**Turbomolecular pump for a helium leak detector**

**Who needs it and why**
- Makers of helium leak detectors need a compact high-vacuum pump for the mass spectrometer.
- Test gas enters on the pump's downstream side. Its helium drifts back to the spectrometer against the flow.

**Volume and shop**
- 600 a year.
- We are a vacuum equipment firm with our own machining, welding and clean assembly. Regular suppliers cover castings, forgings, mouldings, sheet metal, windings, heat treatment, plating and catalogue parts.

**Targets**
- At least 100 L/s for nitrogen at the inlet, down to 1e-8 mbar.
- Works against a backing pump at up to 5 mbar.
- No more than 210 mm from mounting face to inlet face. Everything lies within a 240 mm circle round the axis, plugs and clamps excepted.
- No more than 7 kg.
- 8,000 hours between bearing changes.

**Must fit**
- Spectrometer: ISO-K100. Test gas: KF25. Backing line: KF16.
- Mounting: four M6 screws on a 125 mm circle. An optional cooler uses four M4 screws on 102 mm, turned 45 degrees. Nothing may stand proud of this face.
- Drive: 48 V, three-phase, 3 A at most per phase, with a thermistor input. Its cable has a six-pole MIL-DTL-26482 plug, shell 10.
- Venting: dry nitrogen at 0.5 bar gauge in 4 x 2.5 mm tube; 24 V through an industrial form B plug.

**Duty and environment**
- Air, helium and nitrogen only.
- 5 to 40 C in use; baked at up to 80 C.
- No grease, adhesive or winding on the spectrometer side.
- Venting raises the pressure in the pump by no more than 20 mbar/s. Without current the vent stays shut.
- A sudden air inrush must not make rotor and stator touch.

**Design reasoning**

**What 5 mbar asks of a 210 mm pump**

The two ends of this pump want different machines. At the inlet, molecules fly freely and tilted blades can strike them toward the outlet. At 5 mbar the mean free path of nitrogen is about 0.013 mm, far less than any blade gap, so blades alone can't deliver there. I put blade rows at the inlet and helical drag grooves behind them.

Three drag passes end to end would need 39 + 46 + 46 = 131 mm. I nest them instead. The rotor becomes a bell with a second skirt inside it. A fixed sleeve stands between the two and a fixed post fills the skirt. Gas rises outside the sleeve, falls inside it and rises along the post. The passes share one height, and the pump is 190 mm long; unfolded, it would be about 80 mm longer and miss the limit.

**Rotor size and speed**

I choose a 112 mm rotor at 51,000 rpm: pi x 0.112 x 850 = 299 m/s at the tips. An 80 mm rotor needs 71,000 rpm for that speed, above the 67,000 rpm for which I order the upper bearing, and it has half the face area.

The bell wall is 4 mm thick. At its inner face it carries about 150 MPa from its own mass and 60 MPa from the five blade rows outside it. I count on 420 MPa yield for warm 7075-T6, so 210 MPa is half. The bell grows by 210/71,000 x 42 = 0.12 mm, against a tip gap of 0.8 mm. Fillets of 3.5 mm ease the corners under the roofs.

The skirt is the tighter place, with 0.3 mm to the sleeve. Spin takes 0.04 mm, 70 K of extra heat 0.05 mm and the bearings' damping play 0.1 mm, which leaves about 0.1 mm.

There are nine rotor rows and eight stator rows. The three upper rotor rows have long blades at 35 degrees for speed; the six lower ones have short blades at 25 degrees for compression. Separate discs on a shaft would add joints that can shift the balance, so blades, bell, skirt and shaft are one piece. That forces the stators to enter from the side, as halves.

**Where the bearings go**

A bearing above the blades would carry the rotor well, but its grease would face the spectrometer. Two bearings below the rotor, at the same 78 mm span, would push the length past 240 mm. I put the upper one inside the post, under the skirt's roof, and the lower one in the base. Both then sit in the fore-vacuum, and 0.25 mm shaft gaps keep the gas stream from flowing through them.

They are hybrid angular-contact bearings, 15 x 28 and 8 x 22 mm, back to back. A dished washer preloads them with 25 N. The lower outer ring slides in a bronze holder, so thermal growth doesn't change the preload much. Rubber rings centre and damp both bearings; metal stops them after 0.1 mm. If an air inrush lifts the rotor, the washer goes flat after 0.4 mm, half the blade gap. Downward, the upper bearing stands on metal.

A squat rotor resists tilting like a top, which can carry a critical speed up toward the running speed. A steel disc of 30 x 8 mm low on the shaft lengthens its mass distribution. I estimate both critical speeds below 31,000 rpm, still to be measured. Disc and hub each have eight M3 holes for balancing screws.

**Drive without a shaft seal**

The motor sits in the post. An 11 mm samarium-cobalt magnet is shrunk into the shaft, whose 1.75 mm wall contains it. The magnet's bore is open toward the inlet, so it is plated and uses no adhesive. The 1.55 mm air gap and 1.2 mm slot mouths limit heating of the shaft wall. No shaft leaves the casing, so the rotor needs no sliding seal.

Five wires run down a sloping drilling to a hermetic socket with 5 A pins, against the drive's 3 A. A rubber bush grips them, so slack can't reach the shaft. The thermistor has its own duct beside the upper bearing.

**Gas paths and venting**

From the post's top, eight 6.5 mm ducts lead down to a plenum, then through a 12 mm link to the KF16 port. The KF25 port opens at the foot of the blades through a ring with sixteen windows.

Venting at the foreline would be simpler to pipe, but the gas would then carry grease vapour up toward the spectrometer, so nitrogen enters at the interstage. A 0.25 mm orifice under the solenoid valve's seat passes about 12 mbar L/s from 0.5 bar gauge. With about 0.85 L free in the pump, that is 14 mbar/s. Spring and gas hold the valve shut without current.

**Making 600 a year**

- Base, housing, sleeve, cap, spacers and bearing carrier are 6061-T6, turned and, where they have holes or flats, drilled or milled. Drag grooves are chased on the lathe and need open run-outs. The base and its post are one piece, which gives the motor's heat an unbroken path out.
- The rotor is turned, then milled on five axes, with its journals finished in one chucking. The cutter needs room between blades.
- Sixteen stator halves a pump make 9,600 a year, enough for dies. They are 0.5 mm 5052 sheet with the vanes bent out of it.
- The motor core is stamped and stacked, then wound and impregnated.
- Ports are turned stainless. The foreline port screws in with a hexagon key through its bore.
- The inlet screen and bearing shim are laser-cut. The bronze bearing holder and the stainless balancing disc are turned.
- The valve has a machined brass block, and turned stainless tube, pole and plunger. Its tube fitting and nut are nickel-plated brass, its spring is coiled and its rubber disc is stamped from sheet.
- Bearings, magnet, coil, socket, thermistor, preload washer, O-rings, screws and steel nuts are bought.

**Building from the post outward**

1. Thermistor, wound core, lead bush and bearing carrier go into the base and its post; the socket is soldered on and screwed down.
2. The sleeve is screwed to the base, and the bearing holder enters from below.
3. The rotor, with magnet and upper bearing, is lowered in. Washer, lower bearing, disc, nut and cap follow from below.
4. Spacers and stator halves are stacked round the rotor. From the second spacer on, each one's lip shuts in the halves below it.
5. The housing closes the stack over a rubber ring.
6. Ports and valve go on. After trimming the balance at speed, the screen goes in.

**Check against the brief**

- 100 L/s: to be tested; I estimate 130 L/s through the screen.
- 1e-8 mbar at the inlet and 5 mbar backing: to be tested.
- Length: met, 190 mm. Circle: met, 215 mm over the coil's terminals.
- Mass: met, 6.0 kg.
- 8,000 hours: to be tested. The bearing supplier must confirm grease at this speed.
- Flanges, mounting, cooler holes, drive plug, vent tube and form B terminals: met. The cap is flush with the mounting face and its screw heads are sunk 0.2 mm. The foreline port's axis is only 23 mm above that face, so room for the KF16 clamp, there and beside the coil's plug, is to be tested.
- 3 A per phase: met, 2.3 A planned while running up.
- Gases: met by the materials. Use at 5 to 40 C and the 80 C bake: to be tested, with rotor temperature the main question.
- Clean spectrometer side: met; grease, winding and the adhesives on motor, thermistor and shaft nut are in the fore-vacuum, and the glue behind the valve's rubber disc lies outside the shut valve.
- Venting: 14 mbar/s calculated, to be tested. Shut without current: met.
- Air inrush: the stops act before the gaps close, but blade bending is to be tested.

Weak spots remain. The lower bearing comes out through the cap's opening, but the upper one needs a full strip-down. The valve's pull falls as the coil heats, and I estimate 2.6 N against 1.7 N at worst. Containment of a burst rotor, and its jolt on the mounting screws, are not yet proven. Before any pump is released, the housing's wall, the six M5 screws that hold it to the base and the mounting screws must be worked out for a burst at 51,000 rpm and proved by a shielded burst test. The model still has a wall and screws that haven't been worked out for a burst.

design.py (build123d, millimetres) builds the pieces and their assembly, and ends with product, the parts list, where each made piece names the folder of its shop programs. Its other words: bodies: what moves as one, the first standing still; joins: how the copies of a body hold; joints: a tree, each at 0 in the pose drawn; after: joints that move first; loose: taken away before the rest moves; flexible: thin and springy; stops: copies that meet at the end of a range; springs: their two ends; order: each copy with the way it comes from, and how far; show: about six seconds of the product at work; along: threaded on before the wire is fixed; part_of: the larger machine; in_place: wound, tied or threaded where it sits; yearly: how many are made in a year; spec: the ratings, loads, sizes and flows of such a product; harnesses: wires and cables with their ends, holds and runs, cut to length. Part 1 of 2:

FILE: design.py
"""Hybrid turbomolecular pump: nine blade rows, three drag passes and a solenoid vent valve."""
from math import copysign, cos, radians, sin, sqrt, tan

from build123d import *


# The pump's own z runs from the base face to the inlet, its x through the foreline. Profiles are (radius, z).
ROLL = 50.4

# Base
BASE_R, RIM_W, RIM_H, EDGE = 76, 2.5, 1, 0.4
MARK_PITCH, MARK_DEPTH = 0.6, 0.12  # concentric turning marks
MOUNT_R, MOUNT_DEPTH, COOLER_R, COOLER_DEPTH = 62.5, 12, 51, 8
BASE_H, FLOOR, STACK_R = 48, 56, 61
REGISTER_R, REGISTER_H, POST_TOP = 36, 3, 116
CHAMBER_R, CHAMBER_TOP, THROAT_R, MOTOR_FLOOR = 18, 29.5, 8, 43.5
DUCTS, DUCT_R, DUCT_D, PLENUM_R, PLENUM_Z, EXHAUST_D = 8, 23.8, 6.5, 27, 20, 12  # together the ducts are wider than DN16
VENT_R, VENT_D = 54, 4
FIT, STACK_PLAY, PRESS = 0.02, 0.07, 0.025  # play and interference on the radius
LEAD_IN, LEAD_IN_RISE = 2, 0.8  # chamfer that a seal passes

# Bearing cap
CAP_R, CAP_PLAY, CAP_SCREW_R, POCKET_R, POCKET_DEPTH, POCKET_FLARE = 29, 0.2, 25, 5, 4.2, 10
CENTRE_THREAD, CENTRE_DEPTH = 4, 8  # a screw in the blind centre hole draws the cap
CAP_T, CAP_SPIGOT_TOP, CAP_SEAL_Z = 7, 15, 11

# ISO metric threads: pitch, clearance hole, cap screw head, key; then the tapped depths
METRIC = {3: (0.5, 3.4, 5.5, 2.5), 4: (0.7, 4.5, 7, 3), 5: (0.8, 5.5, 8.5, 4), 6: (1, 6.6, 10, 5)}
TAPPED = {3: 8, 4: 8.5, 5: 9.5}
GLAND_DEPTH, GLAND_WIDTH = 0.75, 1.4  # O-ring glands, in cords
CORD, SMALL_CORD, STACK_CORD = 2, 1.5, 2.5
DAMPER_DEPTH, DAMPER_PLAY = 0.87, 0.1  # a light squeeze; vacuum grease in the play carries the bearings' heat away

# Ports: KF16 and KF25 flanges to ISO 2861
KF_RIM, KF_TAPER, KF_RECESS = 3, 15, 2.5
FORELINE = dict(z=23, seat=73, face=85, bore=20, cord=CORD, plate=2, rim=15, recess=8.6, neck=10)  # its thread and seal
INTERSTAGE = dict(z=69, seat=72, face=89, bore=24, cord=CORD, plate=3, square=41, holes=33, rim=20, recess=13.1, neck=14)
SOCKET = dict(z=33, seat=72, face=85, bore=14.5, cord=SMALL_CORD, plate=1.6, square=23.8, holes=18.3)  # MIL-DTL-26482 shell 10
INTERSTAGE_ANGLE, SOCKET_ANGLE, SEAT_DEPTH, SEAT_MARGIN, SPIGOT_L, PLATE_R, INTERSTAGE_BORE = 180, 120, 18, 1.5, 4, 27, 18
PORT_PITCH, PORT_STUB, PORT_TAPPED, PORT_DRILLED, COLLAR_R, PORT_KEY = 1.5, 20, 23, 42, 14, 14  # tightened to 25 Nm
COVER_T, COVER_TAB, TAB_R, TAB_ANGLE = 1.2, 3, 7, -62
COVER_PLUG, COVER_GRIP = 2.3, 0.1

# Housing with ISO-K100 inlet to ISO 1609
HOUSING_LEDGE, HOUSING_R, HOUSING_ROOF, NECK_R, INLET_Z, INLET_R = 90, 66, 160, 54, 190, 50
ISO_R, ISO_T, ISO_RECESS_R, ISO_RECESS, CLAW_IN, CLAW_OUT, CLAW_DEPTH, CLAW_ROUND = 65, 12, 51, 4.5, 57.5, 62.5, 2, 1.5
BOLT_R, BOLTS, BOLT_START, HOUSING_SEAL_Z = 71, 6, 30, 51.5
SCREEN_Z, SCREEN_T, SCREEN_R, SCREEN_SEAT_R, MESH_AF, MESH_PITCH, SNAP_WIRE, SNAP_GAP = 172, 0.5, 49.8, 48, 2.5, 3, 3.2, 32

TIP_R, SPACER_R, BLADES, BLADE_T, BLADE_GAP, SHEET = 56, 56.8, 30, 1, 0.8, 0.5
FIRST_STATOR, WINDOWS, WINDOW_D, WINDOW_Z, WAIST_H = 78, 16, 16, 12, 19  # the port is open however the ring is turned
LIP_R, LIP_H, REBATE_H = 59.5, 1.8, 2  # each spacer's lip rings the stator halves and nests on the piece below
RIDGE_R, RIDGE_H = 57.8, 1.4  # the stack ring is stretched on the top spacer's ridge
SHORT = dict(root=44, pitch=8, rows=5, height=3.4, angle=25)
LONG = dict(root=35, pitch=11, rows=3, height=5.4, angle=35)
VANES, VANE_PITCH, VANE_TIP, SPOKE, SLIT, STATOR_RIM, STATOR_PLAY, BEND_K = 22, 8, 55.8, 1.3, 0.5, 2, 0.1, 0.38

# Drag passes
BELL_R, BELL_END, BELL_ROOF = 40, 70, 112
SKIRT_OUT, SKIRT_IN, SKIRT_END, SKIRT_ROOF = 32, 30, 63, 120
ROOF_FILLET = 3.5  # keeps the roofs' corners at the bell's stress
DRAG_GAP, STARTS, LEAD, GROOVE_W, GROOVE_DEPTHS = 0.3, 8, 60, 6, (3, 2, 1.2)
FOOT_R, FOOT_T, FOOT_SCREW_R = 51, 5, 46.5

# Shaft, bearings (bore, inner ring, outside radii) and motor
# Angular-contact pair, back to back: the upper one stands on the shim, the lower one slides in its holder under the spring.
LOWER, UPPER, BEARING_W, BALL_R, LOWER_Z = (4, 6, 11), (7.5, 9.6, 14), 7, 2, 31
SHAFT_END, SHAFT_R, SHAFT_NECK_R, SHAFT_NECK_TOP, SHAFT_THREAD, JOURNAL_FIT = 17, 7.25, 5.25, 43, 5, 0.002  # journals k5
SHOULDER_R, SHAFT_GAP = 8.6, 0.25  # the gaps keep the gas stream off the bearings, and guide the rotor in
HUB_RECESS_R, HUB_FLOOR = 27, 132
# The shaft washer is a 38 g balancing disc. It brings polar over transverse inertia to 0.73, so that both critical speeds
# are passed below 31,000 rpm on dampers of up to 1 N/um; the third is at 187,000.
WASHER_BORE_R, WASHER_R, WASHER_Z, WASHER_T, WASHER_RECESS_R, SHAFT_NUT_Z = 4.005, 15, 19, 8, 7, 23  # nut tightened to 1.8 Nm
SHAFT_NUT_AF, SHAFT_NUT_H, NUT_FLANGE_R, NUT_FLANGE_T = 8, 5, 5.9, 1  # ISO 4161; its flange spans the disc's bore
TRIMS, TRIM_THREAD, TRIM_DEPTH, HUB_TRIM_R, WASHER_TRIM_R = 8, 3, 5, 19, 11  # holes for graded, vented balancing screws
HOLDER_R, HOLDER_Z, HOLDER_TOP, HOLDER_SLIDE, PULLER_W, PULLER_DEPTH = 13.5, 28, 41, 0.01, 1.5, 1
SHIM_T, SHIM_BORE_R, SHIM_R = 0.5, 12, 13.9  # sets the blade gaps
DISH = dict(outer=21.8, bore=12.3, t=0.25, free=1.15, fitted=0.65, newtons=25)  # flat before an air inrush closes the blade gaps
CARRIER_R, CARRIER_Z, CARRIER_TOP = 19, 102, 119
# A wide air gap and narrow slot mouths hold the eddy loss in the shaft to 0.2 W.
CORE_R, CORE_BORE_R, CORE_Z, CORE_L, CORE_LEDGE, NOTCH_R = 18, 8.8, 64, 30, 0.5, 1.5
SLOTS, SLOT_IN, SLOT_OUT, TOOTH, SLOT_MOUTH, END_TURNS, END_TURN_R = 6, 9.8, 14, 3, 1.2, 7, 16.5
MAGNET_R, MAGNET_FLATS, MAGNET_SHRINK, MAGNET_WAY_R = 5.5, 10.2, 0.015, 5.6  # shrunk in dry, H6/s6; the flats vent its bore

# Wiring: one stepped drilling slopes from the socket's seat to the motor, as slack chamber, bush seat and wire way
WIRE_SLOPE, SLACK_D, SLACK_DEPTH, BUSH_SEAT_D, BUSH_DEPTH, WIRE_D, WIRE_DEPTH = 15, 13.5, 40, 7.8, 46, 6, 58
BUSH_D, BUSH_BORE, BUSH_L, BUSH_SLIT = 8, 3.5, 5, 0.5  # grips both sleeves and keeps the slack from the shaft; the sleeves vent the chamber
SENSOR_R, SENSOR_D, SENSOR_L, SENSOR_WAY_D, SENSOR_WAY_DEPTH = 22, 3, 6, 3.1, 69  # the thermistor plugs its own duct beside the upper bearing
PHASE_R, PHASE_PITCH, SENSOR_PITCH, PIN_CIRCLE_R, CUP_L = 13, 2.5, 1, 3.3, 4  # where the wires end
LOOP_R, LOOP_TURNS, LOOP_PITCH, LOOP_DEPTH, LOOP_END_R, LOOP_LEAD = 5.8, 2, 9, 33, 4.4, 2  # the socket draws out 45 mm for soldering
PHASE_RUN, SENSOR_RUN, LOOP_RUN = 22, 70, 84  # free lengths from the bush
PHASE_AMPS, SENSOR_AMPS = 2.3, 0.001

# Vent valve: origin on the coil's axis in the block's front face, x outward, y toward the fitting
VALVE_X, VALVE_Y, VALVE_Z = 89, 15.5, 12
BLOCK_OUT, BLOCK_W, BOSS_R, BOSS_TOP_R, BOSS_H, BOSS_ROUND, BOSS_ROOT = 9, 22, 4, 3.4, 16, 1.5, 1
SMALL_HOLE_IN, SMALL_HOLE_DEPTH, GALLERY_Z = 3.8, 4, 7
PAD_X, BLOCK_T, VALVE_SCREW_Y, VALVE_SCREW_Z = 70, 22, 8, 13.5
VALVE_FLOOR, SEAT_R, SEAT_Z, GALLERY_D, OUTLET_Z = 7.2, 1, 7.8, 2, 5
ORIFICE_D, ORIFICE_L = 0.25, 2  # passes 12 mbar l/s: the pressure in the pump rises by under 15 mbar/s
TUBE_THREAD, TUBE_PITCH, TUBE_STUB, TUBE_TAPPED, TUBE_AF, TUBE_HEX = 10, 1, 11.6, 12.7, 17, 2.5
TUBE_R, TUBE_BORE_R, TUBE_TOP, STUD_THREAD, STUD_L, PAD_SEAL = 4, 3.1, 40, 5, 9, 6
COIL_WASHER_BORE_R, COIL_WASHER_R, COIL_WASHER_T = 2.65, 7.5, 1.2  # ISO 7093; its lock nut is tightened to 0.5 Nm
# The coil pulls 4.7 N across the stroke (2.6 N when hot, at the widest gap); spring and gas hold the plunger down with 1.7 N.
PLUNGER_R, PLUNGER_L, STROKE, SEAL_D, SEAL_T, SEAL_POCKET, SEAL_BITE = 3, 26, 0.7, 4, 1.5, 1.2, 0.2
SPRING_D, SPRING_WIRE, SPRING_POCKET_D, SPRING_POCKET = 3, 0.35, 3.2, 8
COIL_W, COIL_DROP, COIL_L, SPADE_W, SPADE_T, SPADE_L = 22, 22, 30, 6.3, 0.8, 12.5

# Tube fitting and its nut: z from the block's face
FITTING_AF, FITTING_HEX, GASKET_T = 9, 4.2, 0.5
NUT_R, NUT_L, NUT_AF, NUT_HEX, NUT_CONE, NUT_TIP_R = 3.9, 11.5, 8, 3.4, 2.4, 2.9
KNURLS, KNURL_ROW, KNURL_DEPTH = 20, 0.6, 0.25
FITTING_THREAD, FITTING_STUB, FITTING_TAPPED, FITTING_DRILLED, FITTING_BORE = 5, 6.5, 7.2, 8.5, 2
BARB_R, BARB_L, BARB_BORE, BARB_TIP_R = 1.45, 4.5, 1.6, 1.2
BEAD_R, BEAD_RAMP, BEAD_LAND, CLAMP_CONE = 1.75, 1.5, 0.4, 0.9  # the nut's cone pinches the tube's wall on the bead
NUT_THREAD, NUT_PITCH, NUT_STUD, NUT_TAPPED, NUT_DRILLED, NUT_MOUTH = 6, 0.75, 7.2, 8, 9.2, 4.2  # for 4 x 2.5 tube

# Worked out
POST_R, SLEEVE_IN, SLEEVE_OUT = SKIRT_IN - DRAG_GAP, SKIRT_OUT + DRAG_GAP, BELL_R - DRAG_GAP
OUTER_ROOT, INNER_ROOT, POST_ROOT = SLEEVE_OUT - GROOVE_DEPTHS[0], SLEEVE_IN + GROOVE_DEPTHS[1], POST_R - GROOVE_DEPTHS[2]
SLEEVE_TOP, FOOT_TOP, REGISTER_TOP = BELL_ROOF - GROOVE_DEPTHS[0], FLOOR + FOOT_T, FLOOR + REGISTER_H
UPPER_Z, LOWER_TOP = POST_TOP - BEARING_W, LOWER_Z + BEARING_W
HOLDER_ROOF, CARRIER_FLOOR, STUD_TOP = LOWER_TOP + DISH["fitted"], UPPER_Z - SHIM_T, SHAFT_NUT_Z + 1
SPACER_OUT, REBATE_R, MAGNET_TOP = STACK_R - STACK_PLAY, LIP_R - STACK_PLAY, CORE_Z + CORE_L
DAMPERS = (BEARING_W / 2 - 1.6, BEARING_W / 2 + 1.6)
SHORT_STATORS = [FIRST_STATOR + i * SHORT["pitch"] for i in range(SHORT["rows"])]
LONG_STATORS = [SHORT_STATORS[-1] + SHORT["pitch"] + i * LONG["pitch"] for i in range(LONG["rows"])]
STACK_TOP = LONG_STATORS[-1] + LONG["pitch"]
STACK_SHOULDER = STACK_TOP + GLAND_DEPTH * STACK_CORD
SHORT_ROWS = [z - BLADE_GAP for z in SHORT_STATORS + LONG_STATORS[:1]]  # upper faces of the rotor's rows
LONG_ROWS = [z + LONG["pitch"] - BLADE_GAP for z in LONG_STATORS]
ROTOR_TOP = LONG_ROWS[-1]
VANE_PLACES = [Rot(0, 0, 90 + (i + 1 - VANES / 2) * VANE_PITCH) for i in range(VANES)]
BLOCK_IN, VENT_X = PAD_X - VALVE_X, sqrt(VENT_R**2 - VALVE_Y**2)
PLUNGER_Z, COIL_Z = SEAT_Z - SEAL_BITE + SEAL_T - SEAL_POCKET, BLOCK_T + TUBE_HEX
POLE_Z, COIL_TOP, SPRING_L = PLUNGER_Z + PLUNGER_L + STROKE, COIL_Z + COIL_L, SPRING_POCKET + STROKE
NUT_Z, FITTING_PITCH = GASKET_T + FITTING_HEX, METRIC[FITTING_THREAD][0]
BARB_TIP, OUTLET_L = NUT_Z + NUT_STUD + BARB_L, GALLERY_D / 2 - BLOCK_IN
BASE_MARKS, CAP_MARKS = (CAP_R + 1, BASE_R - RIM_W), (CENTRE_THREAD / 2 + MARK_PITCH, CAP_R - EDGE)
ON_FLOOR = (Align.CENTER, Align.CENTER, Align.MIN)


def circle_of(radius, count=4, start=0):
    angles = [radians(start + 360 * i / count) for i in range(count)]
    return [(radius * cos(a), radius * sin(a)) for a in angles]


def side(radius, z, angle=0, y=0):
    """A place on the pump's side, its z pointing outward."""
    return Rot(0, 0, angle) * Pos(radius, y, z) * Rot(0, 90, 0)


MOUNT_HOLES, COOLER_HOLES, CAP_SCREWS = circle_of(MOUNT_R, start=45), circle_of(COOLER_R), circle_of(CAP_SCREW_R)
FOOT_SCREWS, HOUSING_BOLTS = circle_of(FOOT_SCREW_R), circle_of(BOLT_R, BOLTS, BOLT_START)
DUCT_HOLES = circle_of(DUCT_R, DUCTS, SOCKET_ANGLE + 180 / DUCTS)  # the wire way passes between two
HUB_TRIMS, WASHER_TRIMS = circle_of(HUB_TRIM_R, TRIMS), circle_of(WASHER_TRIM_R, TRIMS)
SOCKET_PINS = dict(zip("AFEDCB", circle_of(PIN_CIRCLE_R, 6, 180)))  # insert 10-6: clockwise from outside, A toward the inlet
PHASE_ENDS = {"U": (0, -PHASE_PITCH), "V": (0, 0), "W": (0, PHASE_PITCH)}
SENSOR_ENDS = {"1": (0, -SENSOR_PITCH / 2), "2": (0, SENSOR_PITCH / 2)}
VALVE_SCREWS = (-VALVE_SCREW_Y, VALVE_SCREW_Y)
SMALL_HOLE = (BLOCK_OUT - SMALL_HOLE_IN, BLOCK_W / 2 - SMALL_HOLE_IN)
VENT_MOUTH = Rot(0, 0, -ROLL) * Pos(VENT_X, VALVE_Y, FLOOR)
FORELINE_SEAT, SOCKET_SEAT = side(FORELINE["seat"], FORELINE["z"]), side(SOCKET["seat"], SOCKET["z"], SOCKET_ANGLE)
WIRE_WAY = SOCKET_SEAT * Pos(Z=-GLAND_DEPTH * SOCKET["cord"]) * Rot(0, WIRE_SLOPE, 0)
WIRE_STEPS = [(SLACK_D, SLACK_DEPTH), (BUSH_SEAT_D, BUSH_DEPTH), (WIRE_D, WIRE_DEPTH)]
SENSOR_MOUTH = Rot(0, 0, SOCKET_ANGLE) * Pos(SENSOR_R, 0, POST_TOP)
EXHAUST = side(FORELINE["seat"], PLENUM_Z + EXHAUST_D / 2)  # passes over a cap screw
INTERSTAGE_SEAT = side(INTERSTAGE["seat"], INTERSTAGE["z"], INTERSTAGE_ANGLE)
FITTING_SEAT, FLIP = Pos(0, BLOCK_W / 2, GALLERY_Z) * Rot(-90, 0, 0), Rot(180, 0, 0)


def stub(d, tip, shoulder):
    """Profile of a chamfered, threaded end."""
    return [(0.4 * d, tip), (d / 2, tip + copysign(0.1 * d, shoulder - tip)), (d / 2, shoulder)]


def spacer_outside(height, rebate_r=REBATE_R, rebate_h=REBATE_H):
    """From a spacer's top to its lip; z is 0 on the face that it stands on."""
    return [(rebate_r, height), (rebate_r, height - rebate_h), (SPACER_OUT, height - rebate_h), (SPACER_OUT, -LIP_H)]


# Turned profiles, each from the end that it is cut from
BASE_RIM = [(BASE_R - RIM_W, 0), (BASE_R, RIM_H), (BASE_R, BASE_H - EDGE)]
BASE_POST = [(POST_ROOT - FIT, POST_TOP), (POST_R, POST_TOP - GROOVE_DEPTHS[2]), (POST_R, REGISTER_TOP), (REGISTER_R - FIT, REGISTER_TOP),
             (REGISTER_R - FIT, FLOOR), (REBATE_R, FLOOR), (REBATE_R, FLOOR - REBATE_H), (SPACER_OUT - EDGE, FLOOR - REBATE_H),
             (SPACER_OUT, FLOOR - REBATE_H - EDGE), (SPACER_OUT, BASE_H), (BASE_R - EDGE, BASE_H), (BASE_R, BASE_H - EDGE)]
BASE_CHAMBER = [(CAP_R + CAP_PLAY + EDGE, 0), (CAP_R + CAP_PLAY, EDGE), (CAP_R + CAP_PLAY, CAP_T), (CHAMBER_R + LEAD_IN_RISE, CAP_T),
                (CHAMBER_R, CAP_T + LEAD_IN), (CHAMBER_R, CHAMBER_TOP), (HOLDER_R + LEAD_IN_RISE, CHAMBER_TOP),
                (HOLDER_R, CHAMBER_TOP + LEAD_IN), (HOLDER_R, HOLDER_TOP), (THROAT_R, HOLDER_TOP)]
BASE_MOTOR_BORE = [(CARRIER_R, POST_TOP), (CARRIER_R, CARRIER_Z), (CORE_R, CARRIER_Z), (CORE_R, CORE_Z),
                   (CORE_R - CORE_LEDGE, CORE_Z), (CORE_R - CORE_LEDGE, MOTOR_FLOOR), (THROAT_R, MOTOR_FLOOR)]
CAP_RIM = [(CAP_R - EDGE, 0), (CAP_R, EDGE), (CAP_R, CAP_T - EDGE)]
CAP_BACK = [(CHAMBER_R - FIT - EDGE, CAP_SPIGOT_TOP), (CHAMBER_R - FIT, CAP_SPIGOT_TOP - 1), (CHAMBER_R - FIT, CAP_T),
            (CAP_R - EDGE, CAP_T), (CAP_R, CAP_T - EDGE)]
HOUSING_FOOT = [(BASE_R - EDGE, BASE_H), (BASE_R, BASE_H + EDGE), (BASE_R, HOUSING_LEDGE - EDGE)]
HOUSING_BORE = [(STACK_R + LEAD_IN_RISE, BASE_H), (STACK_R, BASE_H + LEAD_IN), (STACK_R, STACK_SHOULDER), (TIP_R, STACK_SHOULDER),
                (SCREEN_SEAT_R, STACK_SHOULDER + 4)]
INLET_BORE = [(ISO_RECESS_R, INLET_Z), (ISO_RECESS_R, INLET_Z - ISO_RECESS), (INLET_R, INLET_Z - ISO_RECESS), (INLET_R, SCREEN_Z),
              (SCREEN_SEAT_R, SCREEN_Z), HOUSING_BORE[-1]]
INLET_RIM = [(ISO_R - EDGE, INLET_Z), (ISO_R, INLET_Z - EDGE), (ISO_R, HOUSING_ROOF), (HOUSING_R, HOUSING_ROOF - 1),
             (HOUSING_R, HOUSING_LEDGE), (BASE_R - EDGE, HOUSING_LEDGE), HOUSING_FOOT[-1]]
SLEEVE_OUTSIDE = [(OUTER_ROOT - FIT, SLEEVE_TOP), (SLEEVE_OUT, SLEEVE_TOP - GROOVE_DEPTHS[0]), (SLEEVE_OUT, FOOT_TOP),
                  (FOOT_R, FOOT_TOP), (FOOT_R, FLOOR)]
SLEEVE_REGISTER = [(REGISTER_R + EDGE, FLOOR), (REGISTER_R, FLOOR + EDGE), (REGISTER_R, REGISTER_TOP + EDGE / 2),
                   (INNER_ROOT + EDGE, REGISTER_TOP + EDGE / 2), (SLEEVE_IN, REGISTER_TOP + GROOVE_DEPTHS[1] + EDGE)]
SLEEVE_MOUTH = [(INNER_ROOT + EDGE, SLEEVE_TOP), (SLEEVE_IN, SLEEVE_TOP - GROOVE_DEPTHS[1] - EDGE)]
SHORT_SPACER, TALL_SPACER = spacer_outside(SHORT["pitch"] - SHEET), spacer_outside(LONG["pitch"] - SHEET)
TOP_SPACER = spacer_outside(LONG["pitch"] - SHEET + RIDGE_H, RIDGE_R, RIDGE_H)
WINDOW_SPACER = spacer_outside(FIRST_STATOR - FLOOR, rebate_h=WAIST_H)
SPACER_LIP = [(LIP_R + EDGE, -LIP_H), (LIP_R, EDGE - LIP_H), (LIP_R, 0), (SPACER_R, 0)]
SHAFT_STUD = stub(SHAFT_THREAD, SHAFT_END, STUD_TOP)
SHAFT = [(LOWER[0] - EDGE, STUD_TOP), (LOWER[0] + JOURNAL_FIT, STUD_TOP + 1), (LOWER[0] + JOURNAL_FIT, LOWER_TOP), (SHAFT_NECK_R, LOWER_TOP),
         (SHAFT_NECK_R, SHAFT_NECK_TOP), (SHAFT_R, SHAFT_NECK_TOP + 3), (SHAFT_R, UPPER_Z),
         (UPPER[0] + JOURNAL_FIT, UPPER_Z + 1), (UPPER[0] + JOURNAL_FIT, POST_TOP), (SHOULDER_R, POST_TOP)]
HUB_RECESS = [(HUB_RECESS_R, ROTOR_TOP), (HUB_RECESS_R, HUB_FLOOR + 3), (HUB_RECESS_R - 3, HUB_FLOOR)]
WASHER_OUTSIDE = [(SHAFT_NECK_R, LOWER_Z), (SHAFT_NECK_R, WASHER_Z + WASHER_T), (WASHER_R, WASHER_Z + WASHER_T), (WASHER_R, WASHER_Z)]
WASHER_RECESS = [(WASHER_RECESS_R, WASHER_Z), (WASHER_RECESS_R, SHAFT_NUT_Z), (WASHER_BORE_R, SHAFT_NUT_Z)]
HOLDER_OUTSIDE = [(HOLDER_R - DAMPER_PLAY - LEAD_IN_RISE, HOLDER_TOP), (HOLDER_R - DAMPER_PLAY, HOLDER_TOP - LEAD_IN), (HOLDER_R - DAMPER_PLAY, HOLDER_Z)]
HOLDER_BORE = [(LOWER[2] + EDGE, HOLDER_Z), (LOWER[2] + HOLDER_SLIDE, HOLDER_Z + EDGE), (LOWER[2] + HOLDER_SLIDE, HOLDER_ROOF),
               (SHAFT_NECK_R + SHAFT_GAP, HOLDER_ROOF), (SHAFT_NECK_R + SHAFT_GAP, HOLDER_TOP)]
CARRIER_OUTSIDE = [(CARRIER_R + PRESS - EDGE, CARRIER_Z), (CARRIER_R + PRESS, CARRIER_Z + 1), (CARRIER_R + PRESS, CARRIER_TOP)]
CARRIER_BORE = [(UPPER[2] + DAMPER_PLAY + LEAD_IN_RISE, CARRIER_TOP), (UPPER[2] + DAMPER_PLAY, CARRIER_TOP - LEAD_IN),
                (UPPER[2] + DAMPER_PLAY, CARRIER_FLOOR), (SHAFT_R + SHAFT_GAP, CARRIER_FLOOR), (SHAFT_R + SHAFT_GAP, CARRIER_Z)]
BOSS = [(BOSS_TOP_R - BOSS_ROUND, BOSS_H), (BOSS_TOP_R, BOSS_H - BOSS_ROUND, BOSS_ROUND),  # a third number is an arc's radius
        (BOSS_R, BOSS_ROOT), (BOSS_R + BOSS_ROOT, 0, -BOSS_ROOT)]
POLE_STUD = [*stub(STUD_THREAD, COIL_TOP + STUD_L, COIL_TOP - 2), (TUBE_R, COIL_TOP - 2)]
POLE_SPIGOT = [(TUBE_BORE_R - FIT, POLE_Z), (TUBE_BORE_R - FIT, TUBE_TOP), (TUBE_R - EDGE, TUBE_TOP), (TUBE_R, TUBE_TOP + EDGE)]
PORT_FOOT = [*stub(FORELINE["bore"], -PORT_STUB, 0), (COLLAR_R, 0), (COLLAR_R, FORELINE["plate"])]
SPIGOT = [(INTERSTAGE["bore"] / 2 - STACK_PLAY, z) for z in (-SPIGOT_L, 0)]
TUBE_FOOT = stub(TUBE_THREAD, BLOCK_T - TUBE_STUB, BLOCK_T)
TUBE_WALL = [(TUBE_R - EDGE, TUBE_TOP), (TUBE_R, TUBE_TOP - EDGE), (TUBE_R, COIL_Z)]
FITTING_FOOT = stub(FITTING_THREAD, GASKET_T - FITTING_STUB, GASKET_T)
FITTING_BARB = [(BARB_TIP_R, BARB_TIP), (BEAD_R, BARB_TIP - BEAD_RAMP), (BEAD_R, NUT_Z + NUT_STUD), *stub(NUT_THREAD, NUT_Z + NUT_STUD, NUT_Z)]
NUT_CLAMP = [((NUT_THREAD - NUT_PITCH) / 2, NUT_DRILLED), (NUT_MOUTH / 2, NUT_DRILLED + CLAMP_CONE)]
NUT_OUTSIDE = [(NUT_TIP_R, NUT_L), (NUT_R, NUT_L - NUT_CONE), (NUT_R, NUT_HEX)]


def gland(inner, z, cord, depth=GLAND_DEPTH):
    return inner, inner + depth * cord, z - GLAND_WIDTH * cord / 2, z + GLAND_WIDTH * cord / 2


def relief(d, pitch, shoulder, toward=-1):
    return d / 2 - 0.7 * pitch, d / 2, *sorted((shoulder, shoulder + toward * 1.6 * pitch))


# Grooves: inner radius, outer radius, from z, to z
HOUSING_GLAND, CAP_GLAND = gland(STACK_R - GLAND_DEPTH * CORD, HOUSING_SEAL_Z, CORD), gland(CHAMBER_R - GLAND_DEPTH * CORD, CAP_SEAL_Z, CORD)
LOWER_GLANDS = [gland(HOLDER_R - DAMPER_DEPTH * SMALL_CORD, LOWER_Z + z, SMALL_CORD, DAMPER_DEPTH) for z in DAMPERS]
UPPER_GLANDS = [gland(UPPER[2], UPPER_Z + z, SMALL_CORD, DAMPER_DEPTH) for z in DAMPERS]
PULLER_GROOVE = LOWER[2], LOWER[2] + PULLER_DEPTH, LOWER_Z - EDGE - PULLER_W, LOWER_Z - EDGE
BARB_NECK = BARB_R, NUT_THREAD / 2, NUT_Z + NUT_STUD, BARB_TIP - BEAD_RAMP - BEAD_LAND
POST_RUN_OUT, SLEEVE_RUN_OUT = (POST_ROOT, POST_R, REGISTER_TOP, BELL_END), (OUTER_ROOT, SLEEVE_OUT, FOOT_TOP, BELL_END)
NECK, CLAW_GROOVE = (NECK_R, ISO_R, HOUSING_ROOF, INLET_Z - ISO_T), (CLAW_IN, CLAW_OUT, INLET_Z - ISO_T, INLET_Z - ISO_T + CLAW_DEPTH)
SNAP_GROOVE = INLET_R, INLET_R + SNAP_WIRE / 2, SCREEN_Z + SCREEN_T - 0.1, SCREEN_Z + SCREEN_T + SNAP_WIRE + 0.1
PLENUM, PORT_RELIEF = (CHAMBER_R, PLENUM_R, PLENUM_Z, CHAMBER_TOP - EDGE), relief(FORELINE["bore"], PORT_PITCH, 0)
SHAFT_RELIEF, TUBE_RELIEF = relief(SHAFT_THREAD, METRIC[SHAFT_THREAD][0], STUD_TOP), relief(TUBE_THREAD, TUBE_PITCH, BLOCK_T)
FITTING_RELIEFS = [relief(FITTING_THREAD, FITTING_PITCH, GASKET_T), relief(NUT_THREAD, NUT_PITCH, NUT_Z, 1)]


def kf_flange(port):
    """Neck, clamp face, rim and centring recess; z is 0 on the seat."""
    face, taper = port["face"] - port["seat"], (port["rim"] - port["neck"]) * tan(radians(KF_TAPER))
    return [(port["neck"], port["plate"]), (port["neck"], face - KF_RIM - taper), (port["rim"], face - KF_RIM), (port["rim"], face),
            (port["recess"], face), (port["recess"], face - KF_RECESS), (0, face - KF_RECESS)]


def flange_screws(port):
    return circle_of(port["holes"] / sqrt(2), start=45)


def mesh_holes():
    steps = range(-int(INLET_R / MESH_AF), int(INLET_R / MESH_AF) + 1)
    grid = [(MESH_PITCH * i * sin(radians(60)), MESH_PITCH * (j + i % 2 / 2)) for i in steps for j in steps]
    return [p for p in grid if Vector(p).length + MESH_PITCH / 2 < SCREEN_SEAT_R]


def mark_radii(inner, outer):
    return [inner + (i + 0.5) * MARK_PITCH for i in range(int((outer - inner) / MARK_PITCH))]


def marked_face(inner, outer):
    return [(inner, 0)] + [p for r in mark_radii(inner, outer) for p in ((r, MARK_DEPTH), (r + MARK_PITCH / 2, 0))]


def recess_d(bore, cord):
    return bore + 2 * GLAND_WIDTH * cord


def vane_outline(stage, slit=0):
    """A stator vane in the flat beside its spoke on +x: root, free edge, root. With the slit, its window."""
    inner, outer, root = stage["root"] + BLADE_GAP + STATOR_RIM - slit, VANE_TIP + slit, (slit - SPOKE) / 2
    return [(inner, root), *[(x, SPOKE / 2 + SLIT - slit - x * tan(radians(VANE_PITCH))) for x in (inner, outer)], (outer, root)]


def vane_slit(stage):
    """The punched U round a vane; its legs run past the bend as reliefs."""
    window, vane = vane_outline(stage, SLIT), vane_outline(stage)
    return window + [(vane[3][0], window[3][1]), vane[2], vane[1], (vane[0][0], window[0][1])]


def vane_bend(stage):
    """Bend allowance at a radius of one thickness."""
    return radians(stage["angle"]) * (1 + BEND_K) * SHEET


# Features
def turned(profile):
    with BuildPart() as part:
        with BuildSketch(Plane.XZ):
            Polygon(*dict.fromkeys(profile), align=None)
        revolve(axis=Axis.Z)
    return part.part


def ring(inner, outer, z0, z1):
    return turned([(inner, z0), (outer, z0), (outer, z1), (inner, z1)])


def drilled(d, depth, point=140):
    """A blind hole down from z = 0, with the drill's point."""
    return turned([(0, 0), (d / 2, 0), (d / 2, -depth), (0, -depth - d / 2 * tan(radians(90 - point / 2)))])


def tapped(d, depth, core_depth=None):
    pitch = METRIC[d][0]
    return drilled(d - pitch, core_depth or depth + 2 * pitch) + turned([(0, 0), (d / 2 + 0.2, 0), (d / 2, -0.2), (d / 2, -depth), (0, -depth)])


def sealed_bore(port, depth):
    """A bore with its O-ring recess, down from z = 0."""
    return ring(0, port["bore"] / 2, -depth, 0) + ring(0, recess_d(port["bore"], port["cord"]) / 2, -GLAND_DEPTH * port["cord"], 0)


def flange_seat(port):
    with BuildPart() as seat:
        Box(port["square"] + 2 * SEAT_MARGIN, BASE_R, BASE_R - port["seat"] + 1, align=ON_FLOOR)
        add(sealed_bore(port, SEAT_DEPTH))
        with Locations(flange_screws(port)):
            add(tapped(3, TAPPED[3]))
    return seat.part


def drag_groove(inner, outer, z0, z1, lefthand=False):
    with BuildPart() as groove:
        with BuildLine():
            Helix(LEAD, z1 - z0 + 2 * GROOVE_W, (inner + outer) / 2, center=(0, 0, z0 - GROOVE_W), lefthand=lefthand)
        with BuildSketch(Plane.XZ), Locations(((inner + outer) / 2, z0 - GROOVE_W)):
            Rectangle(outer - inner, GROOVE_W)
        sweep(is_frenet=True)
    return groove.part


# Made pieces
def make_base():
    with BuildPart() as base:
        add(turned(marked_face(*BASE_MARKS) + BASE_RIM + BASE_POST[::-1] + BASE_MOTOR_BORE + BASE_CHAMBER[::-1]))
        add([ring(*groove) for groove in (HOUSING_GLAND, POST_RUN_OUT, PLENUM)], mode=Mode.SUBTRACT)
        with PolarLocations(0, STARTS):  # third drag pass
            add(drag_groove(POST_ROOT + FIT, POST_R + 1, BELL_END, POST_TOP), mode=Mode.SUBTRACT)
        for places, face, d, depth in ((MOUNT_HOLES, FLIP, 6, MOUNT_DEPTH), (COOLER_HOLES, FLIP, 4, COOLER_DEPTH),
                                       (CAP_SCREWS, Pos(Z=CAP_T) * FLIP, 4, TAPPED[4]), (FOOT_SCREWS, Pos(Z=FLOOR), 4, TAPPED[4]),
                                       (HOUSING_BOLTS, Pos(Z=BASE_H), 5, TAPPED[5])):
            with Locations([Pos(x, y) * face for x, y in places]):
                add(tapped(d, depth), mode=Mode.SUBTRACT)
        with Locations(FORELINE_SEAT):
            add(ring(0, COLLAR_R + 0.5, 0, BASE_R - FORELINE["seat"]) + sealed_bore(FORELINE, PORT_TAPPED), mode=Mode.SUBTRACT)
            Hole((FORELINE["bore"] - PORT_PITCH) / 2, PORT_DRILLED)
        with Locations(EXHAUST):
            add(drilled(EXHAUST_D, FORELINE["seat"] - DUCT_R), mode=Mode.SUBTRACT)
        with Locations((0, 0, POST_TOP)), Locations(DUCT_HOLES):  # exhaust ducts
            add(drilled(DUCT_D, POST_TOP - CHAMBER_TOP + 1), mode=Mode.SUBTRACT)
        with Locations(SOCKET_SEAT):  # socket seat and wire way
            add(flange_seat(SOCKET), mode=Mode.SUBTRACT)
        with Locations(WIRE_WAY):  # the cones lead the bush in and stop it
            for d, depth in WIRE_STEPS:
                add(drilled(d, depth, point=118), mode=Mode.SUBTRACT)
        with Locations(SENSOR_MOUTH):  # keeps the thermistor's leads off the winding
            add(drilled(SENSOR_WAY_D, SENSOR_WAY_DEPTH), mode=Mode.SUBTRACT)
        with Locations(side(PAD_X, VALVE_Z + BLOCK_T / 2, -ROLL)):  # valve pad and vent duct
            Box(BLOCK_T + 2, BASE_R, BASE_R - PAD_X + 1, align=ON_FLOOR, mode=Mode.SUBTRACT)
        with Locations([side(PAD_X, VALVE_Z + VALVE_SCREW_Z, -ROLL, VALVE_Y + y) for y in VALVE_SCREWS]):
            add(tapped(3, TAPPED[3]), mode=Mode.SUBTRACT)
        with Locations(side(PAD_X, VALVE_Z + OUTLET_Z, -ROLL, VALVE_Y)):
            add(drilled(GALLERY_D, PAD_X - VENT_X), mode=Mode.SUBTRACT)
        with Locations(VENT_MOUTH):
            add(drilled(VENT_D, FLOOR - VALVE_Z - OUTLET_Z + GALLERY_D / 2), mode=Mode.SUBTRACT)
    return base.part


def make_bearing_cap():
    with BuildPart() as cap:
        add(turned([(0, 0)] + marked_face(*CAP_MARKS) + CAP_RIM + CAP_BACK[::-1] + [(0, CAP_SPIGOT_TOP)]))
        add(ring(*CAP_GLAND), mode=Mode.SUBTRACT)
        with BuildSketch(mode=Mode.PRIVATE) as pocket:
            Circle(POCKET_R)
            touch = Vector(0, POCKET_R).rotate(Axis.Z, POCKET_FLARE)
            mouth = touch + Vector(2 * POCKET_R, 0).rotate(Axis.Z, POCKET_FLARE)
            Polygon((touch.X, -touch.Y), (mouth.X, -mouth.Y), (mouth.X, mouth.Y), (touch.X, touch.Y), align=None)
        with BuildSketch(), PolarLocations(CAP_SCREW_R, len(CAP_SCREWS)):
            add(pocket.sketch)
        extrude(amount=POCKET_DEPTH, mode=Mode.SUBTRACT)
        with Locations(CAP_SCREWS):
            Hole(METRIC[4][1] / 2)
        add(FLIP * tapped(CENTRE_THREAD, CENTRE_DEPTH), mode=Mode.SUBTRACT)
    return cap.part


def make_housing():
    with BuildPart() as housing:
        add(turned(HOUSING_FOOT + INLET_RIM[::-1] + INLET_BORE + HOUSING_BORE[::-1]))
        add([ring(*NECK), ring(*CLAW_GROOVE), ring(*SNAP_GROOVE)], mode=Mode.SUBTRACT)
        fillet(housing.edges().filter_by_position(Axis.Z, CLAW_GROOVE[3] - 0.1, CLAW_GROOVE[3] + 0.1), CLAW_ROUND)
        with Locations(HOUSING_BOLTS):
            add(ring(0, METRIC[5][1] / 2, BASE_H, HOUSING_LEDGE), mode=Mode.SUBTRACT)
        with Locations(INTERSTAGE_SEAT):
            add(flange_seat(INTERSTAGE), mode=Mode.SUBTRACT)
    return housing.part


def make_inlet_screen():
    cell = RegularPolygon(MESH_AF / 2, 6, major_radius=False).wire()
    mesh = Face(Circle(SCREEN_R).wire(), [Pos(x, y) * cell for x, y in mesh_holes()])
    with BuildPart() as screen:
        extrude(mesh, amount=SCREEN_T)
    return screen.part


def blade(stage):
    """One rotor blade below z = 0; its upper edge leads."""
    run, width = stage["height"] / tan(radians(stage["angle"])) / 2, BLADE_T / sin(radians(stage["angle"])) / 2
    with BuildPart() as one:
        with BuildSketch(Plane.YZ.offset(stage["root"] - 1)):
            Polygon((-run - width, -stage["height"]), (width - run, -stage["height"]), (run + width, 0), (run - width, 0), align=None)
        extrude(amount=TIP_R)
        Cylinder(TIP_R, TIP_R, rotation=(0, 0, 180), mode=Mode.INTERSECT)
    return one.part


def make_rotor():
    with BuildPart() as rotor:
        add(turned([(0, SHAFT_END)] + SHAFT_STUD + SHAFT + [(SHOULDER_R, SKIRT_ROOF)]
                   + [(SKIRT_IN, SKIRT_ROOF), (SKIRT_IN, SKIRT_END), (SKIRT_OUT, SKIRT_END), (SKIRT_OUT, BELL_ROOF)]
                   + [(BELL_R, BELL_ROOF), (BELL_R, BELL_END), (SHORT["root"], BELL_END), (SHORT["root"], SHORT_ROWS[-1])]
                   + [(LONG["root"], SHORT_ROWS[-1]), (LONG["root"], ROTOR_TOP)] + HUB_RECESS + [(0, HUB_FLOOR)]))
        for z in (SKIRT_ROOF, BELL_ROOF):
            fillet(rotor.edges().filter_by(GeomType.CIRCLE).filter_by_position(Axis.Z, z - 0.1, z + 0.1), ROOF_FILLET)
        add(ring(*SHAFT_RELIEF), mode=Mode.SUBTRACT)
        with Locations((0, 0, HUB_FLOOR)):
            Hole(MAGNET_R, HUB_FLOOR - CORE_Z)
            add(drilled(2 * MAGNET_WAY_R, HUB_FLOOR - MAGNET_TOP - 1), mode=Mode.SUBTRACT)
            with Locations(HUB_TRIMS):
                add(tapped(TRIM_THREAD, TRIM_DEPTH), mode=Mode.SUBTRACT)
        for stage, rows in ((SHORT, SHORT_ROWS), (LONG, LONG_ROWS)):
            one = blade(stage)  # the cutter's radius at the roots is left out
            with Locations([(0, 0, z) for z in rows]), PolarLocations(0, BLADES):
                add(one)
    return rotor.part


def make_drag_sleeve():
    with BuildPart() as sleeve:
        add(turned(SLEEVE_OUTSIDE + SLEEVE_REGISTER + SLEEVE_MOUTH[::-1]))
        add(ring(*SLEEVE_RUN_OUT), mode=Mode.SUBTRACT)
        with Locations(FOOT_SCREWS):
            Hole(METRIC[4][1] / 2, FOOT_TOP)
        with PolarLocations(0, STARTS):  # gas rises outside and falls inside
            add(drag_groove(OUTER_ROOT + FIT, SLEEVE_OUT + 1, BELL_END, SLEEVE_TOP), mode=Mode.SUBTRACT)
            add(drag_groove(SLEEVE_IN - 1, INNER_ROOT, REGISTER_TOP + GROOVE_W / 2, SLEEVE_TOP, lefthand=True), mode=Mode.SUBTRACT)
    return sleeve.part


def make_stator_half(stage):
    outline, bend = vane_outline(stage), vane_bend(stage)
    hinge, inner = Axis((0, -SPOKE / 2, 2 * SHEET), (-1, 0, 0)), outline[0][0]
    with BuildPart() as flap:
        with BuildSketch():
            Polygon(outline[0], *[(x, y + bend) for x, y in outline[1:3]], outline[3], align=None)
        extrude(amount=SHEET)
    with BuildPart() as vane:
        with BuildSketch(Plane.XZ.offset(SPOKE / 2)), Locations((inner, 0)):
            Rectangle(VANE_TIP - inner, SHEET, align=Align.MIN)
        revolve(axis=hinge, revolution_arc=stage["angle"])
        add(flap.part.rotate(hinge, stage["angle"]))
    with BuildPart() as half:
        with BuildSketch():
            Circle(LIP_R - STATOR_PLAY)
            Circle(stage["root"] + BLADE_GAP, mode=Mode.SUBTRACT)
            split(bisect_by=Plane.ZX.offset(STATOR_PLAY))
            with Locations(VANE_PLACES):
                Polygon(*vane_slit(stage), align=None, mode=Mode.SUBTRACT)
                Polygon(*outline, align=None, mode=Mode.SUBTRACT)
        extrude(amount=SHEET)
        with Locations(VANE_PLACES):
            add(vane.part)
    return half.part


def make_short_stator_half():
    return make_stator_half(SHORT)


def make_long_stator_half():
    return make_stator_half(LONG)


def make_spacer(outside):
    return turned([(SPACER_R, outside[0][1])] + outside + SPACER_LIP)


def make_short_spacer():
    return make_spacer(SHORT_SPACER)


def make_tall_spacer():
    return make_spacer(TALL_SPACER)


def make_top_spacer():
    return make_spacer(TOP_SPACER)


def make_window_spacer():
    with BuildPart() as spacer:
        add(make_spacer(WINDOW_SPACER))
        with Locations((0, 0, WINDOW_Z)), PolarLocations(SPACER_R, WINDOWS):
            Cylinder(WINDOW_D / 2, WINDOW_D, rotation=(0, 90, 0), mode=Mode.SUBTRACT)
    return spacer.part


def make_bearing_carrier():
    with BuildPart() as carrier:
        add(turned(CARRIER_OUTSIDE + CARRIER_BORE))
        add([ring(*groove) for groove in UPPER_GLANDS], mode=Mode.SUBTRACT)
    return carrier.part


def make_bearing_holder():
    with BuildPart() as holder:
        add(turned(HOLDER_OUTSIDE + HOLDER_BORE))
        add([ring(*groove) for groove in (*LOWER_GLANDS, PULLER_GROOVE)], mode=Mode.SUBTRACT)
    return holder.part


def make_shim():
    return ring(SHIM_BORE_R, SHIM_R, 0, SHIM_T)


def make_shaft_washer():
    with BuildPart() as washer:
        add(turned(WASHER_OUTSIDE + WASHER_RECESS + [(WASHER_BORE_R, LOWER_Z)]))
        with Locations([Pos(x, y, WASHER_Z) * FLIP for x, y in WASHER_TRIMS]):
            add(tapped(TRIM_THREAD, TRIM_DEPTH), mode=Mode.SUBTRACT)
    return washer.part


def motor_slots():
    with BuildSketch() as slots:
        Circle(SLOT_OUT)
        Circle(SLOT_IN, mode=Mode.SUBTRACT)
        with PolarLocations(SLOT_OUT, SLOTS):
            Rectangle(SLOT_OUT, TOOTH, mode=Mode.SUBTRACT)
    return slots.sketch


def make_motor_core():
    slots = motor_slots()
    with BuildPart() as core:
        with BuildSketch():
            Circle(CORE_R - FIT)
            Circle(CORE_BORE_R, mode=Mode.SUBTRACT)
            add(slots, mode=Mode.SUBTRACT)
            with PolarLocations(SLOT_IN, SLOTS, 180 / SLOTS):
                Rectangle(TOOTH, SLOT_MOUTH, mode=Mode.SUBTRACT)
            with Locations((CORE_R, 0)):  # marks the side of the leads
                Circle(NOTCH_R, mode=Mode.SUBTRACT)
        extrude(amount=CORE_L)
    return core.part


def make_motor_winding():
    slots = motor_slots()
    with BuildPart() as winding:
        extrude(slots, amount=CORE_L)
        add([ring(SLOT_IN, END_TURN_R, z, z + END_TURNS) for z in (-END_TURNS, CORE_L)])
    return winding.part


def make_foreline_port():
    with BuildPart() as port:
        add(turned([(0, -PORT_STUB)] + PORT_FOOT + kf_flange(FORELINE)))
        add(ring(*PORT_RELIEF), mode=Mode.SUBTRACT)
        add(hexagon(PORT_KEY, -PORT_STUB, 2 * PORT_STUB), mode=Mode.SUBTRACT)  # the bore takes a hexagon key
    return port.part


def make_interstage_port():
    with BuildPart() as port:
        add(turned([(0, -SPIGOT_L)] + SPIGOT + [(PLATE_R, 0), (PLATE_R, INTERSTAGE["plate"])] + kf_flange(INTERSTAGE)))
        Box(INTERSTAGE["square"], INTERSTAGE["square"], BASE_R, mode=Mode.INTERSECT)
        Hole(INTERSTAGE_BORE / 2)
        with Locations(flange_screws(INTERSTAGE)):
            Hole(METRIC[3][1] / 2)
    return port.part

def make_valve_block():
    with BuildPart() as boss:
        with BuildSketch(Plane.XZ):
            with BuildLine():
                crown, shoulder, root, foot = [point[:2] for point in BOSS]
                RadiusArc(crown, shoulder, BOSS_ROUND)
                Line(shoulder, root)
                RadiusArc(root, foot, -BOSS_ROOT)
                Polyline(foot, (0, 0), (0, BOSS_H), crown)
            make_face()
        revolve(axis=Axis.Z)
    with BuildPart() as block:
        with Locations(((BLOCK_IN + BLOCK_OUT) / 2, 0)):
            Box(BLOCK_OUT - BLOCK_IN, BLOCK_W, BLOCK_T, align=ON_FLOOR)
        with Locations(Pos(0, -BLOCK_W / 2, BLOCK_T / 2) * Rot(90, 0, 0)):
            add(boss.part)
        with Locations(Pos(*SMALL_HOLE) * FLIP):
            add(tapped(3, SMALL_HOLE_DEPTH), mode=Mode.SUBTRACT)
        # chamber with its raised seat
        add(ring(0, (TUBE_THREAD - TUBE_PITCH) / 2, VALVE_FLOOR, BLOCK_T) - ring(0, SEAT_R, VALVE_FLOOR, SEAT_Z), mode=Mode.SUBTRACT)
        add(ring(0, TUBE_THREAD / 2, BLOCK_T - TUBE_TAPPED, BLOCK_T), mode=Mode.SUBTRACT)
        with Locations((0, 0, BLOCK_T)):
            Hole(recess_d(TUBE_THREAD, SMALL_CORD) / 2, GLAND_DEPTH * SMALL_CORD)
        with Locations((0, 0, SEAT_Z)):
            add(drilled(ORIFICE_D, ORIFICE_L), mode=Mode.SUBTRACT)
        with Locations(FITTING_SEAT):  # the inlet breaks through the chamber's floor
            add(tapped(FITTING_THREAD, FITTING_TAPPED, FITTING_DRILLED), mode=Mode.SUBTRACT)
        with Locations(Pos(BLOCK_IN, 0, GALLERY_Z) * Rot(0, -90, 0)):  # outlet
            Hole(recess_d(PAD_SEAL, SMALL_CORD) / 2, GLAND_DEPTH * SMALL_CORD)
            add(Pos(X=OUTLET_Z - GALLERY_Z) * drilled(GALLERY_D, OUTLET_L), mode=Mode.SUBTRACT)
        with Locations([side(BLOCK_OUT, VALVE_SCREW_Z, 0, y) for y in VALVE_SCREWS]):
            Hole(METRIC[3][1] / 2)
    return block.part


def hexagon(af, z, height):
    with BuildPart() as prism:
        with BuildSketch(Plane.XY.offset(z)):
            RegularPolygon(af / 2, 6, major_radius=False)
        extrude(amount=height)
    return prism.part


def make_guide_tube():
    with BuildPart() as tube:
        add(turned([(TUBE_BORE_R, BLOCK_T - TUBE_STUB)] + TUBE_FOOT + TUBE_WALL[::-1] + [(TUBE_BORE_R, TUBE_TOP)]))
        add(hexagon(TUBE_AF, BLOCK_T, TUBE_HEX))
        add(ring(*TUBE_RELIEF), mode=Mode.SUBTRACT)
        Hole(TUBE_BORE_R, TUBE_TOP)
    return tube.part


def make_pole():
    return turned([(0, POLE_Z)] + POLE_SPIGOT + POLE_STUD[::-1] + [(0, COIL_TOP + STUD_L)])


def make_plunger():
    with BuildPart() as plunger:
        Cylinder(PLUNGER_R, PLUNGER_L, align=ON_FLOOR)
        Hole(SEAL_D / 2 + 0.05, SEAL_POCKET)
        with Locations((0, 0, PLUNGER_L)):
            Hole(SPRING_POCKET_D / 2, SPRING_POCKET)
    return plunger.part


def make_valve_seal():
    return ring(0, SEAL_D / 2, 0, SEAL_T)


def make_valve_spring():
    return ring(SPRING_D / 2 - SPRING_WIRE, SPRING_D / 2, 0, SPRING_L)


def make_tube_fitting():
    with BuildPart() as fitting:
        add(turned([(0, FITTING_FOOT[0][1])] + FITTING_FOOT + FITTING_BARB[::-1] + [(0, FITTING_BARB[0][1])]))
        add(hexagon(FITTING_AF, GASKET_T, FITTING_HEX))
        add([ring(*groove) for groove in (*FITTING_RELIEFS, BARB_NECK)], mode=Mode.SUBTRACT)
        Hole(BARB_BORE / 2)
        add(Pos(Z=GASKET_T - FITTING_STUB) * FLIP * drilled(FITTING_BORE, FITTING_STUB + FITTING_HEX), mode=Mode.SUBTRACT)
    return fitting.part


def make_knurled_nut():
    with BuildPart() as diamond:  # the knurl as rows of pits
        with BuildSketch(Plane.YZ.offset(0.05)):
            RegularPolygon(KNURL_ROW - 0.1, 4)
        extrude(amount=-KNURL_DEPTH, taper=50)
    with BuildPart() as nut:
        add(turned([(0, NUT_L)] + NUT_OUTSIDE + [(0, NUT_HEX)]))
        add(hexagon(NUT_AF, 0, NUT_HEX))
        rows = range(1, int((NUT_L - NUT_CONE - NUT_HEX) / KNURL_ROW))
        with Locations([Pos(Z=NUT_HEX + i * KNURL_ROW) * Rot(0, 0, (i + 0.5) * 180 / KNURLS) for i in rows]), PolarLocations(NUT_R, KNURLS):
            add(diamond.part, mode=Mode.SUBTRACT)
        add(turned([(0, 0), (NUT_CLAMP[0][0], 0), *NUT_CLAMP, (0, NUT_CLAMP[1][1])]), mode=Mode.SUBTRACT)
        Hole(NUT_THREAD / 2, NUT_TAPPED)
        Hole(NUT_MOUTH / 2)
    return nut.part


# Bought pieces
def make_screw(d, length):
    head, key = METRIC[d][2] / 2, METRIC[d][3]
    with BuildPart() as screw:
        add(turned([(0, -length), (0.4 * d, -length), (d / 2, 0.1 * d - length), (d / 2, 0), (head, 0), (head, 0.9 * d), (0.9 * head, d), (0, d)]))
        add(hexagon(key, 0.45 * d, d), mode=Mode.SUBTRACT)
    return screw.part


def make_button_screw(d, length, head=2.85, height=1.65, key=2):
    with BuildPart() as screw:
        add(turned([(0, -length), *stub(d, -length, 0), (head, 0), (head, height), (0, height)]))
        fillet(screw.edges().filter_by(GeomType.CIRCLE).sort_by(Axis.Z)[-1], height - 0.25)
        add(hexagon(key, 0.4 * height, height), mode=Mode.SUBTRACT)
    return screw.part


def make_vented_screw(d, length):
    return make_screw(d, length) - ring(0, d / 8, -length, d)


def make_nut(d, af, height):
    return hexagon(af, 0, height) - ring(0, d / 2, 0, height)


def make_lock_nut():
    return make_nut(STUD_THREAD, 8, 4.7) + ring(STUD_THREAD / 2, 3.6, 4.7, 6.2)


def make_flange_nut():
    return make_nut(SHAFT_THREAD, SHAFT_NUT_AF, SHAFT_NUT_H) + ring(SHAFT_THREAD / 2, NUT_FLANGE_R, 0, NUT_FLANGE_T)


def make_snap_ring():
    with BuildPart() as snap:
        Torus(INLET_R, SNAP_WIRE / 2)
        with Locations((INLET_R, 0)):
            Box(SNAP_GAP, SNAP_GAP, SNAP_GAP, mode=Mode.SUBTRACT)
    return snap.part


def make_o_ring(bore, cord):
    with BuildPart() as seal:
        Torus((bore + cord) / 2, cord / 2)
    return seal.part


def make_inner_ring(bearing):
    with BuildPart() as inner:
        add(ring(bearing[0], bearing[1], 0, BEARING_W))
        chamfer(inner.edges().filter_by(GeomType.CIRCLE).group_by(SortBy.RADIUS)[0], 0.3)
        with Locations((0, 0, BEARING_W / 2)):
            Torus((bearing[0] + bearing[2]) / 2, BALL_R + FIT, mode=Mode.SUBTRACT)
    return inner.part


def make_outer_ring(bearing):
    with BuildPart() as outer:
        add(ring(bearing[1] + 0.2, bearing[2], 0, BEARING_W))
        chamfer(outer.edges().filter_by(GeomType.CIRCLE).group_by(SortBy.RADIUS)[-1], 0.3)
        with Locations((0, 0, BEARING_W / 2)):  # in one with balls and shields
            Torus((bearing[0] + bearing[2]) / 2, BALL_R)
    return outer.part


def make_preload_washer():
    inner, outer, rim = DISH["bore"] / 2, DISH["outer"] / 2, DISH["fitted"] + 0.2  # its rim 0.2 into the outer ring, no slots
    return turned([(inner, 0), (outer, rim - DISH["t"]), (outer, rim), (inner, DISH["t"])])


def make_magnet():
    with BuildPart() as magnet:
        with BuildSketch():
            Circle(MAGNET_R + MAGNET_SHRINK)
            Rectangle(MAGNET_FLATS, 2 * MAGNET_R, mode=Mode.INTERSECT)
        extrude(amount=CORE_L)
    return magnet.part
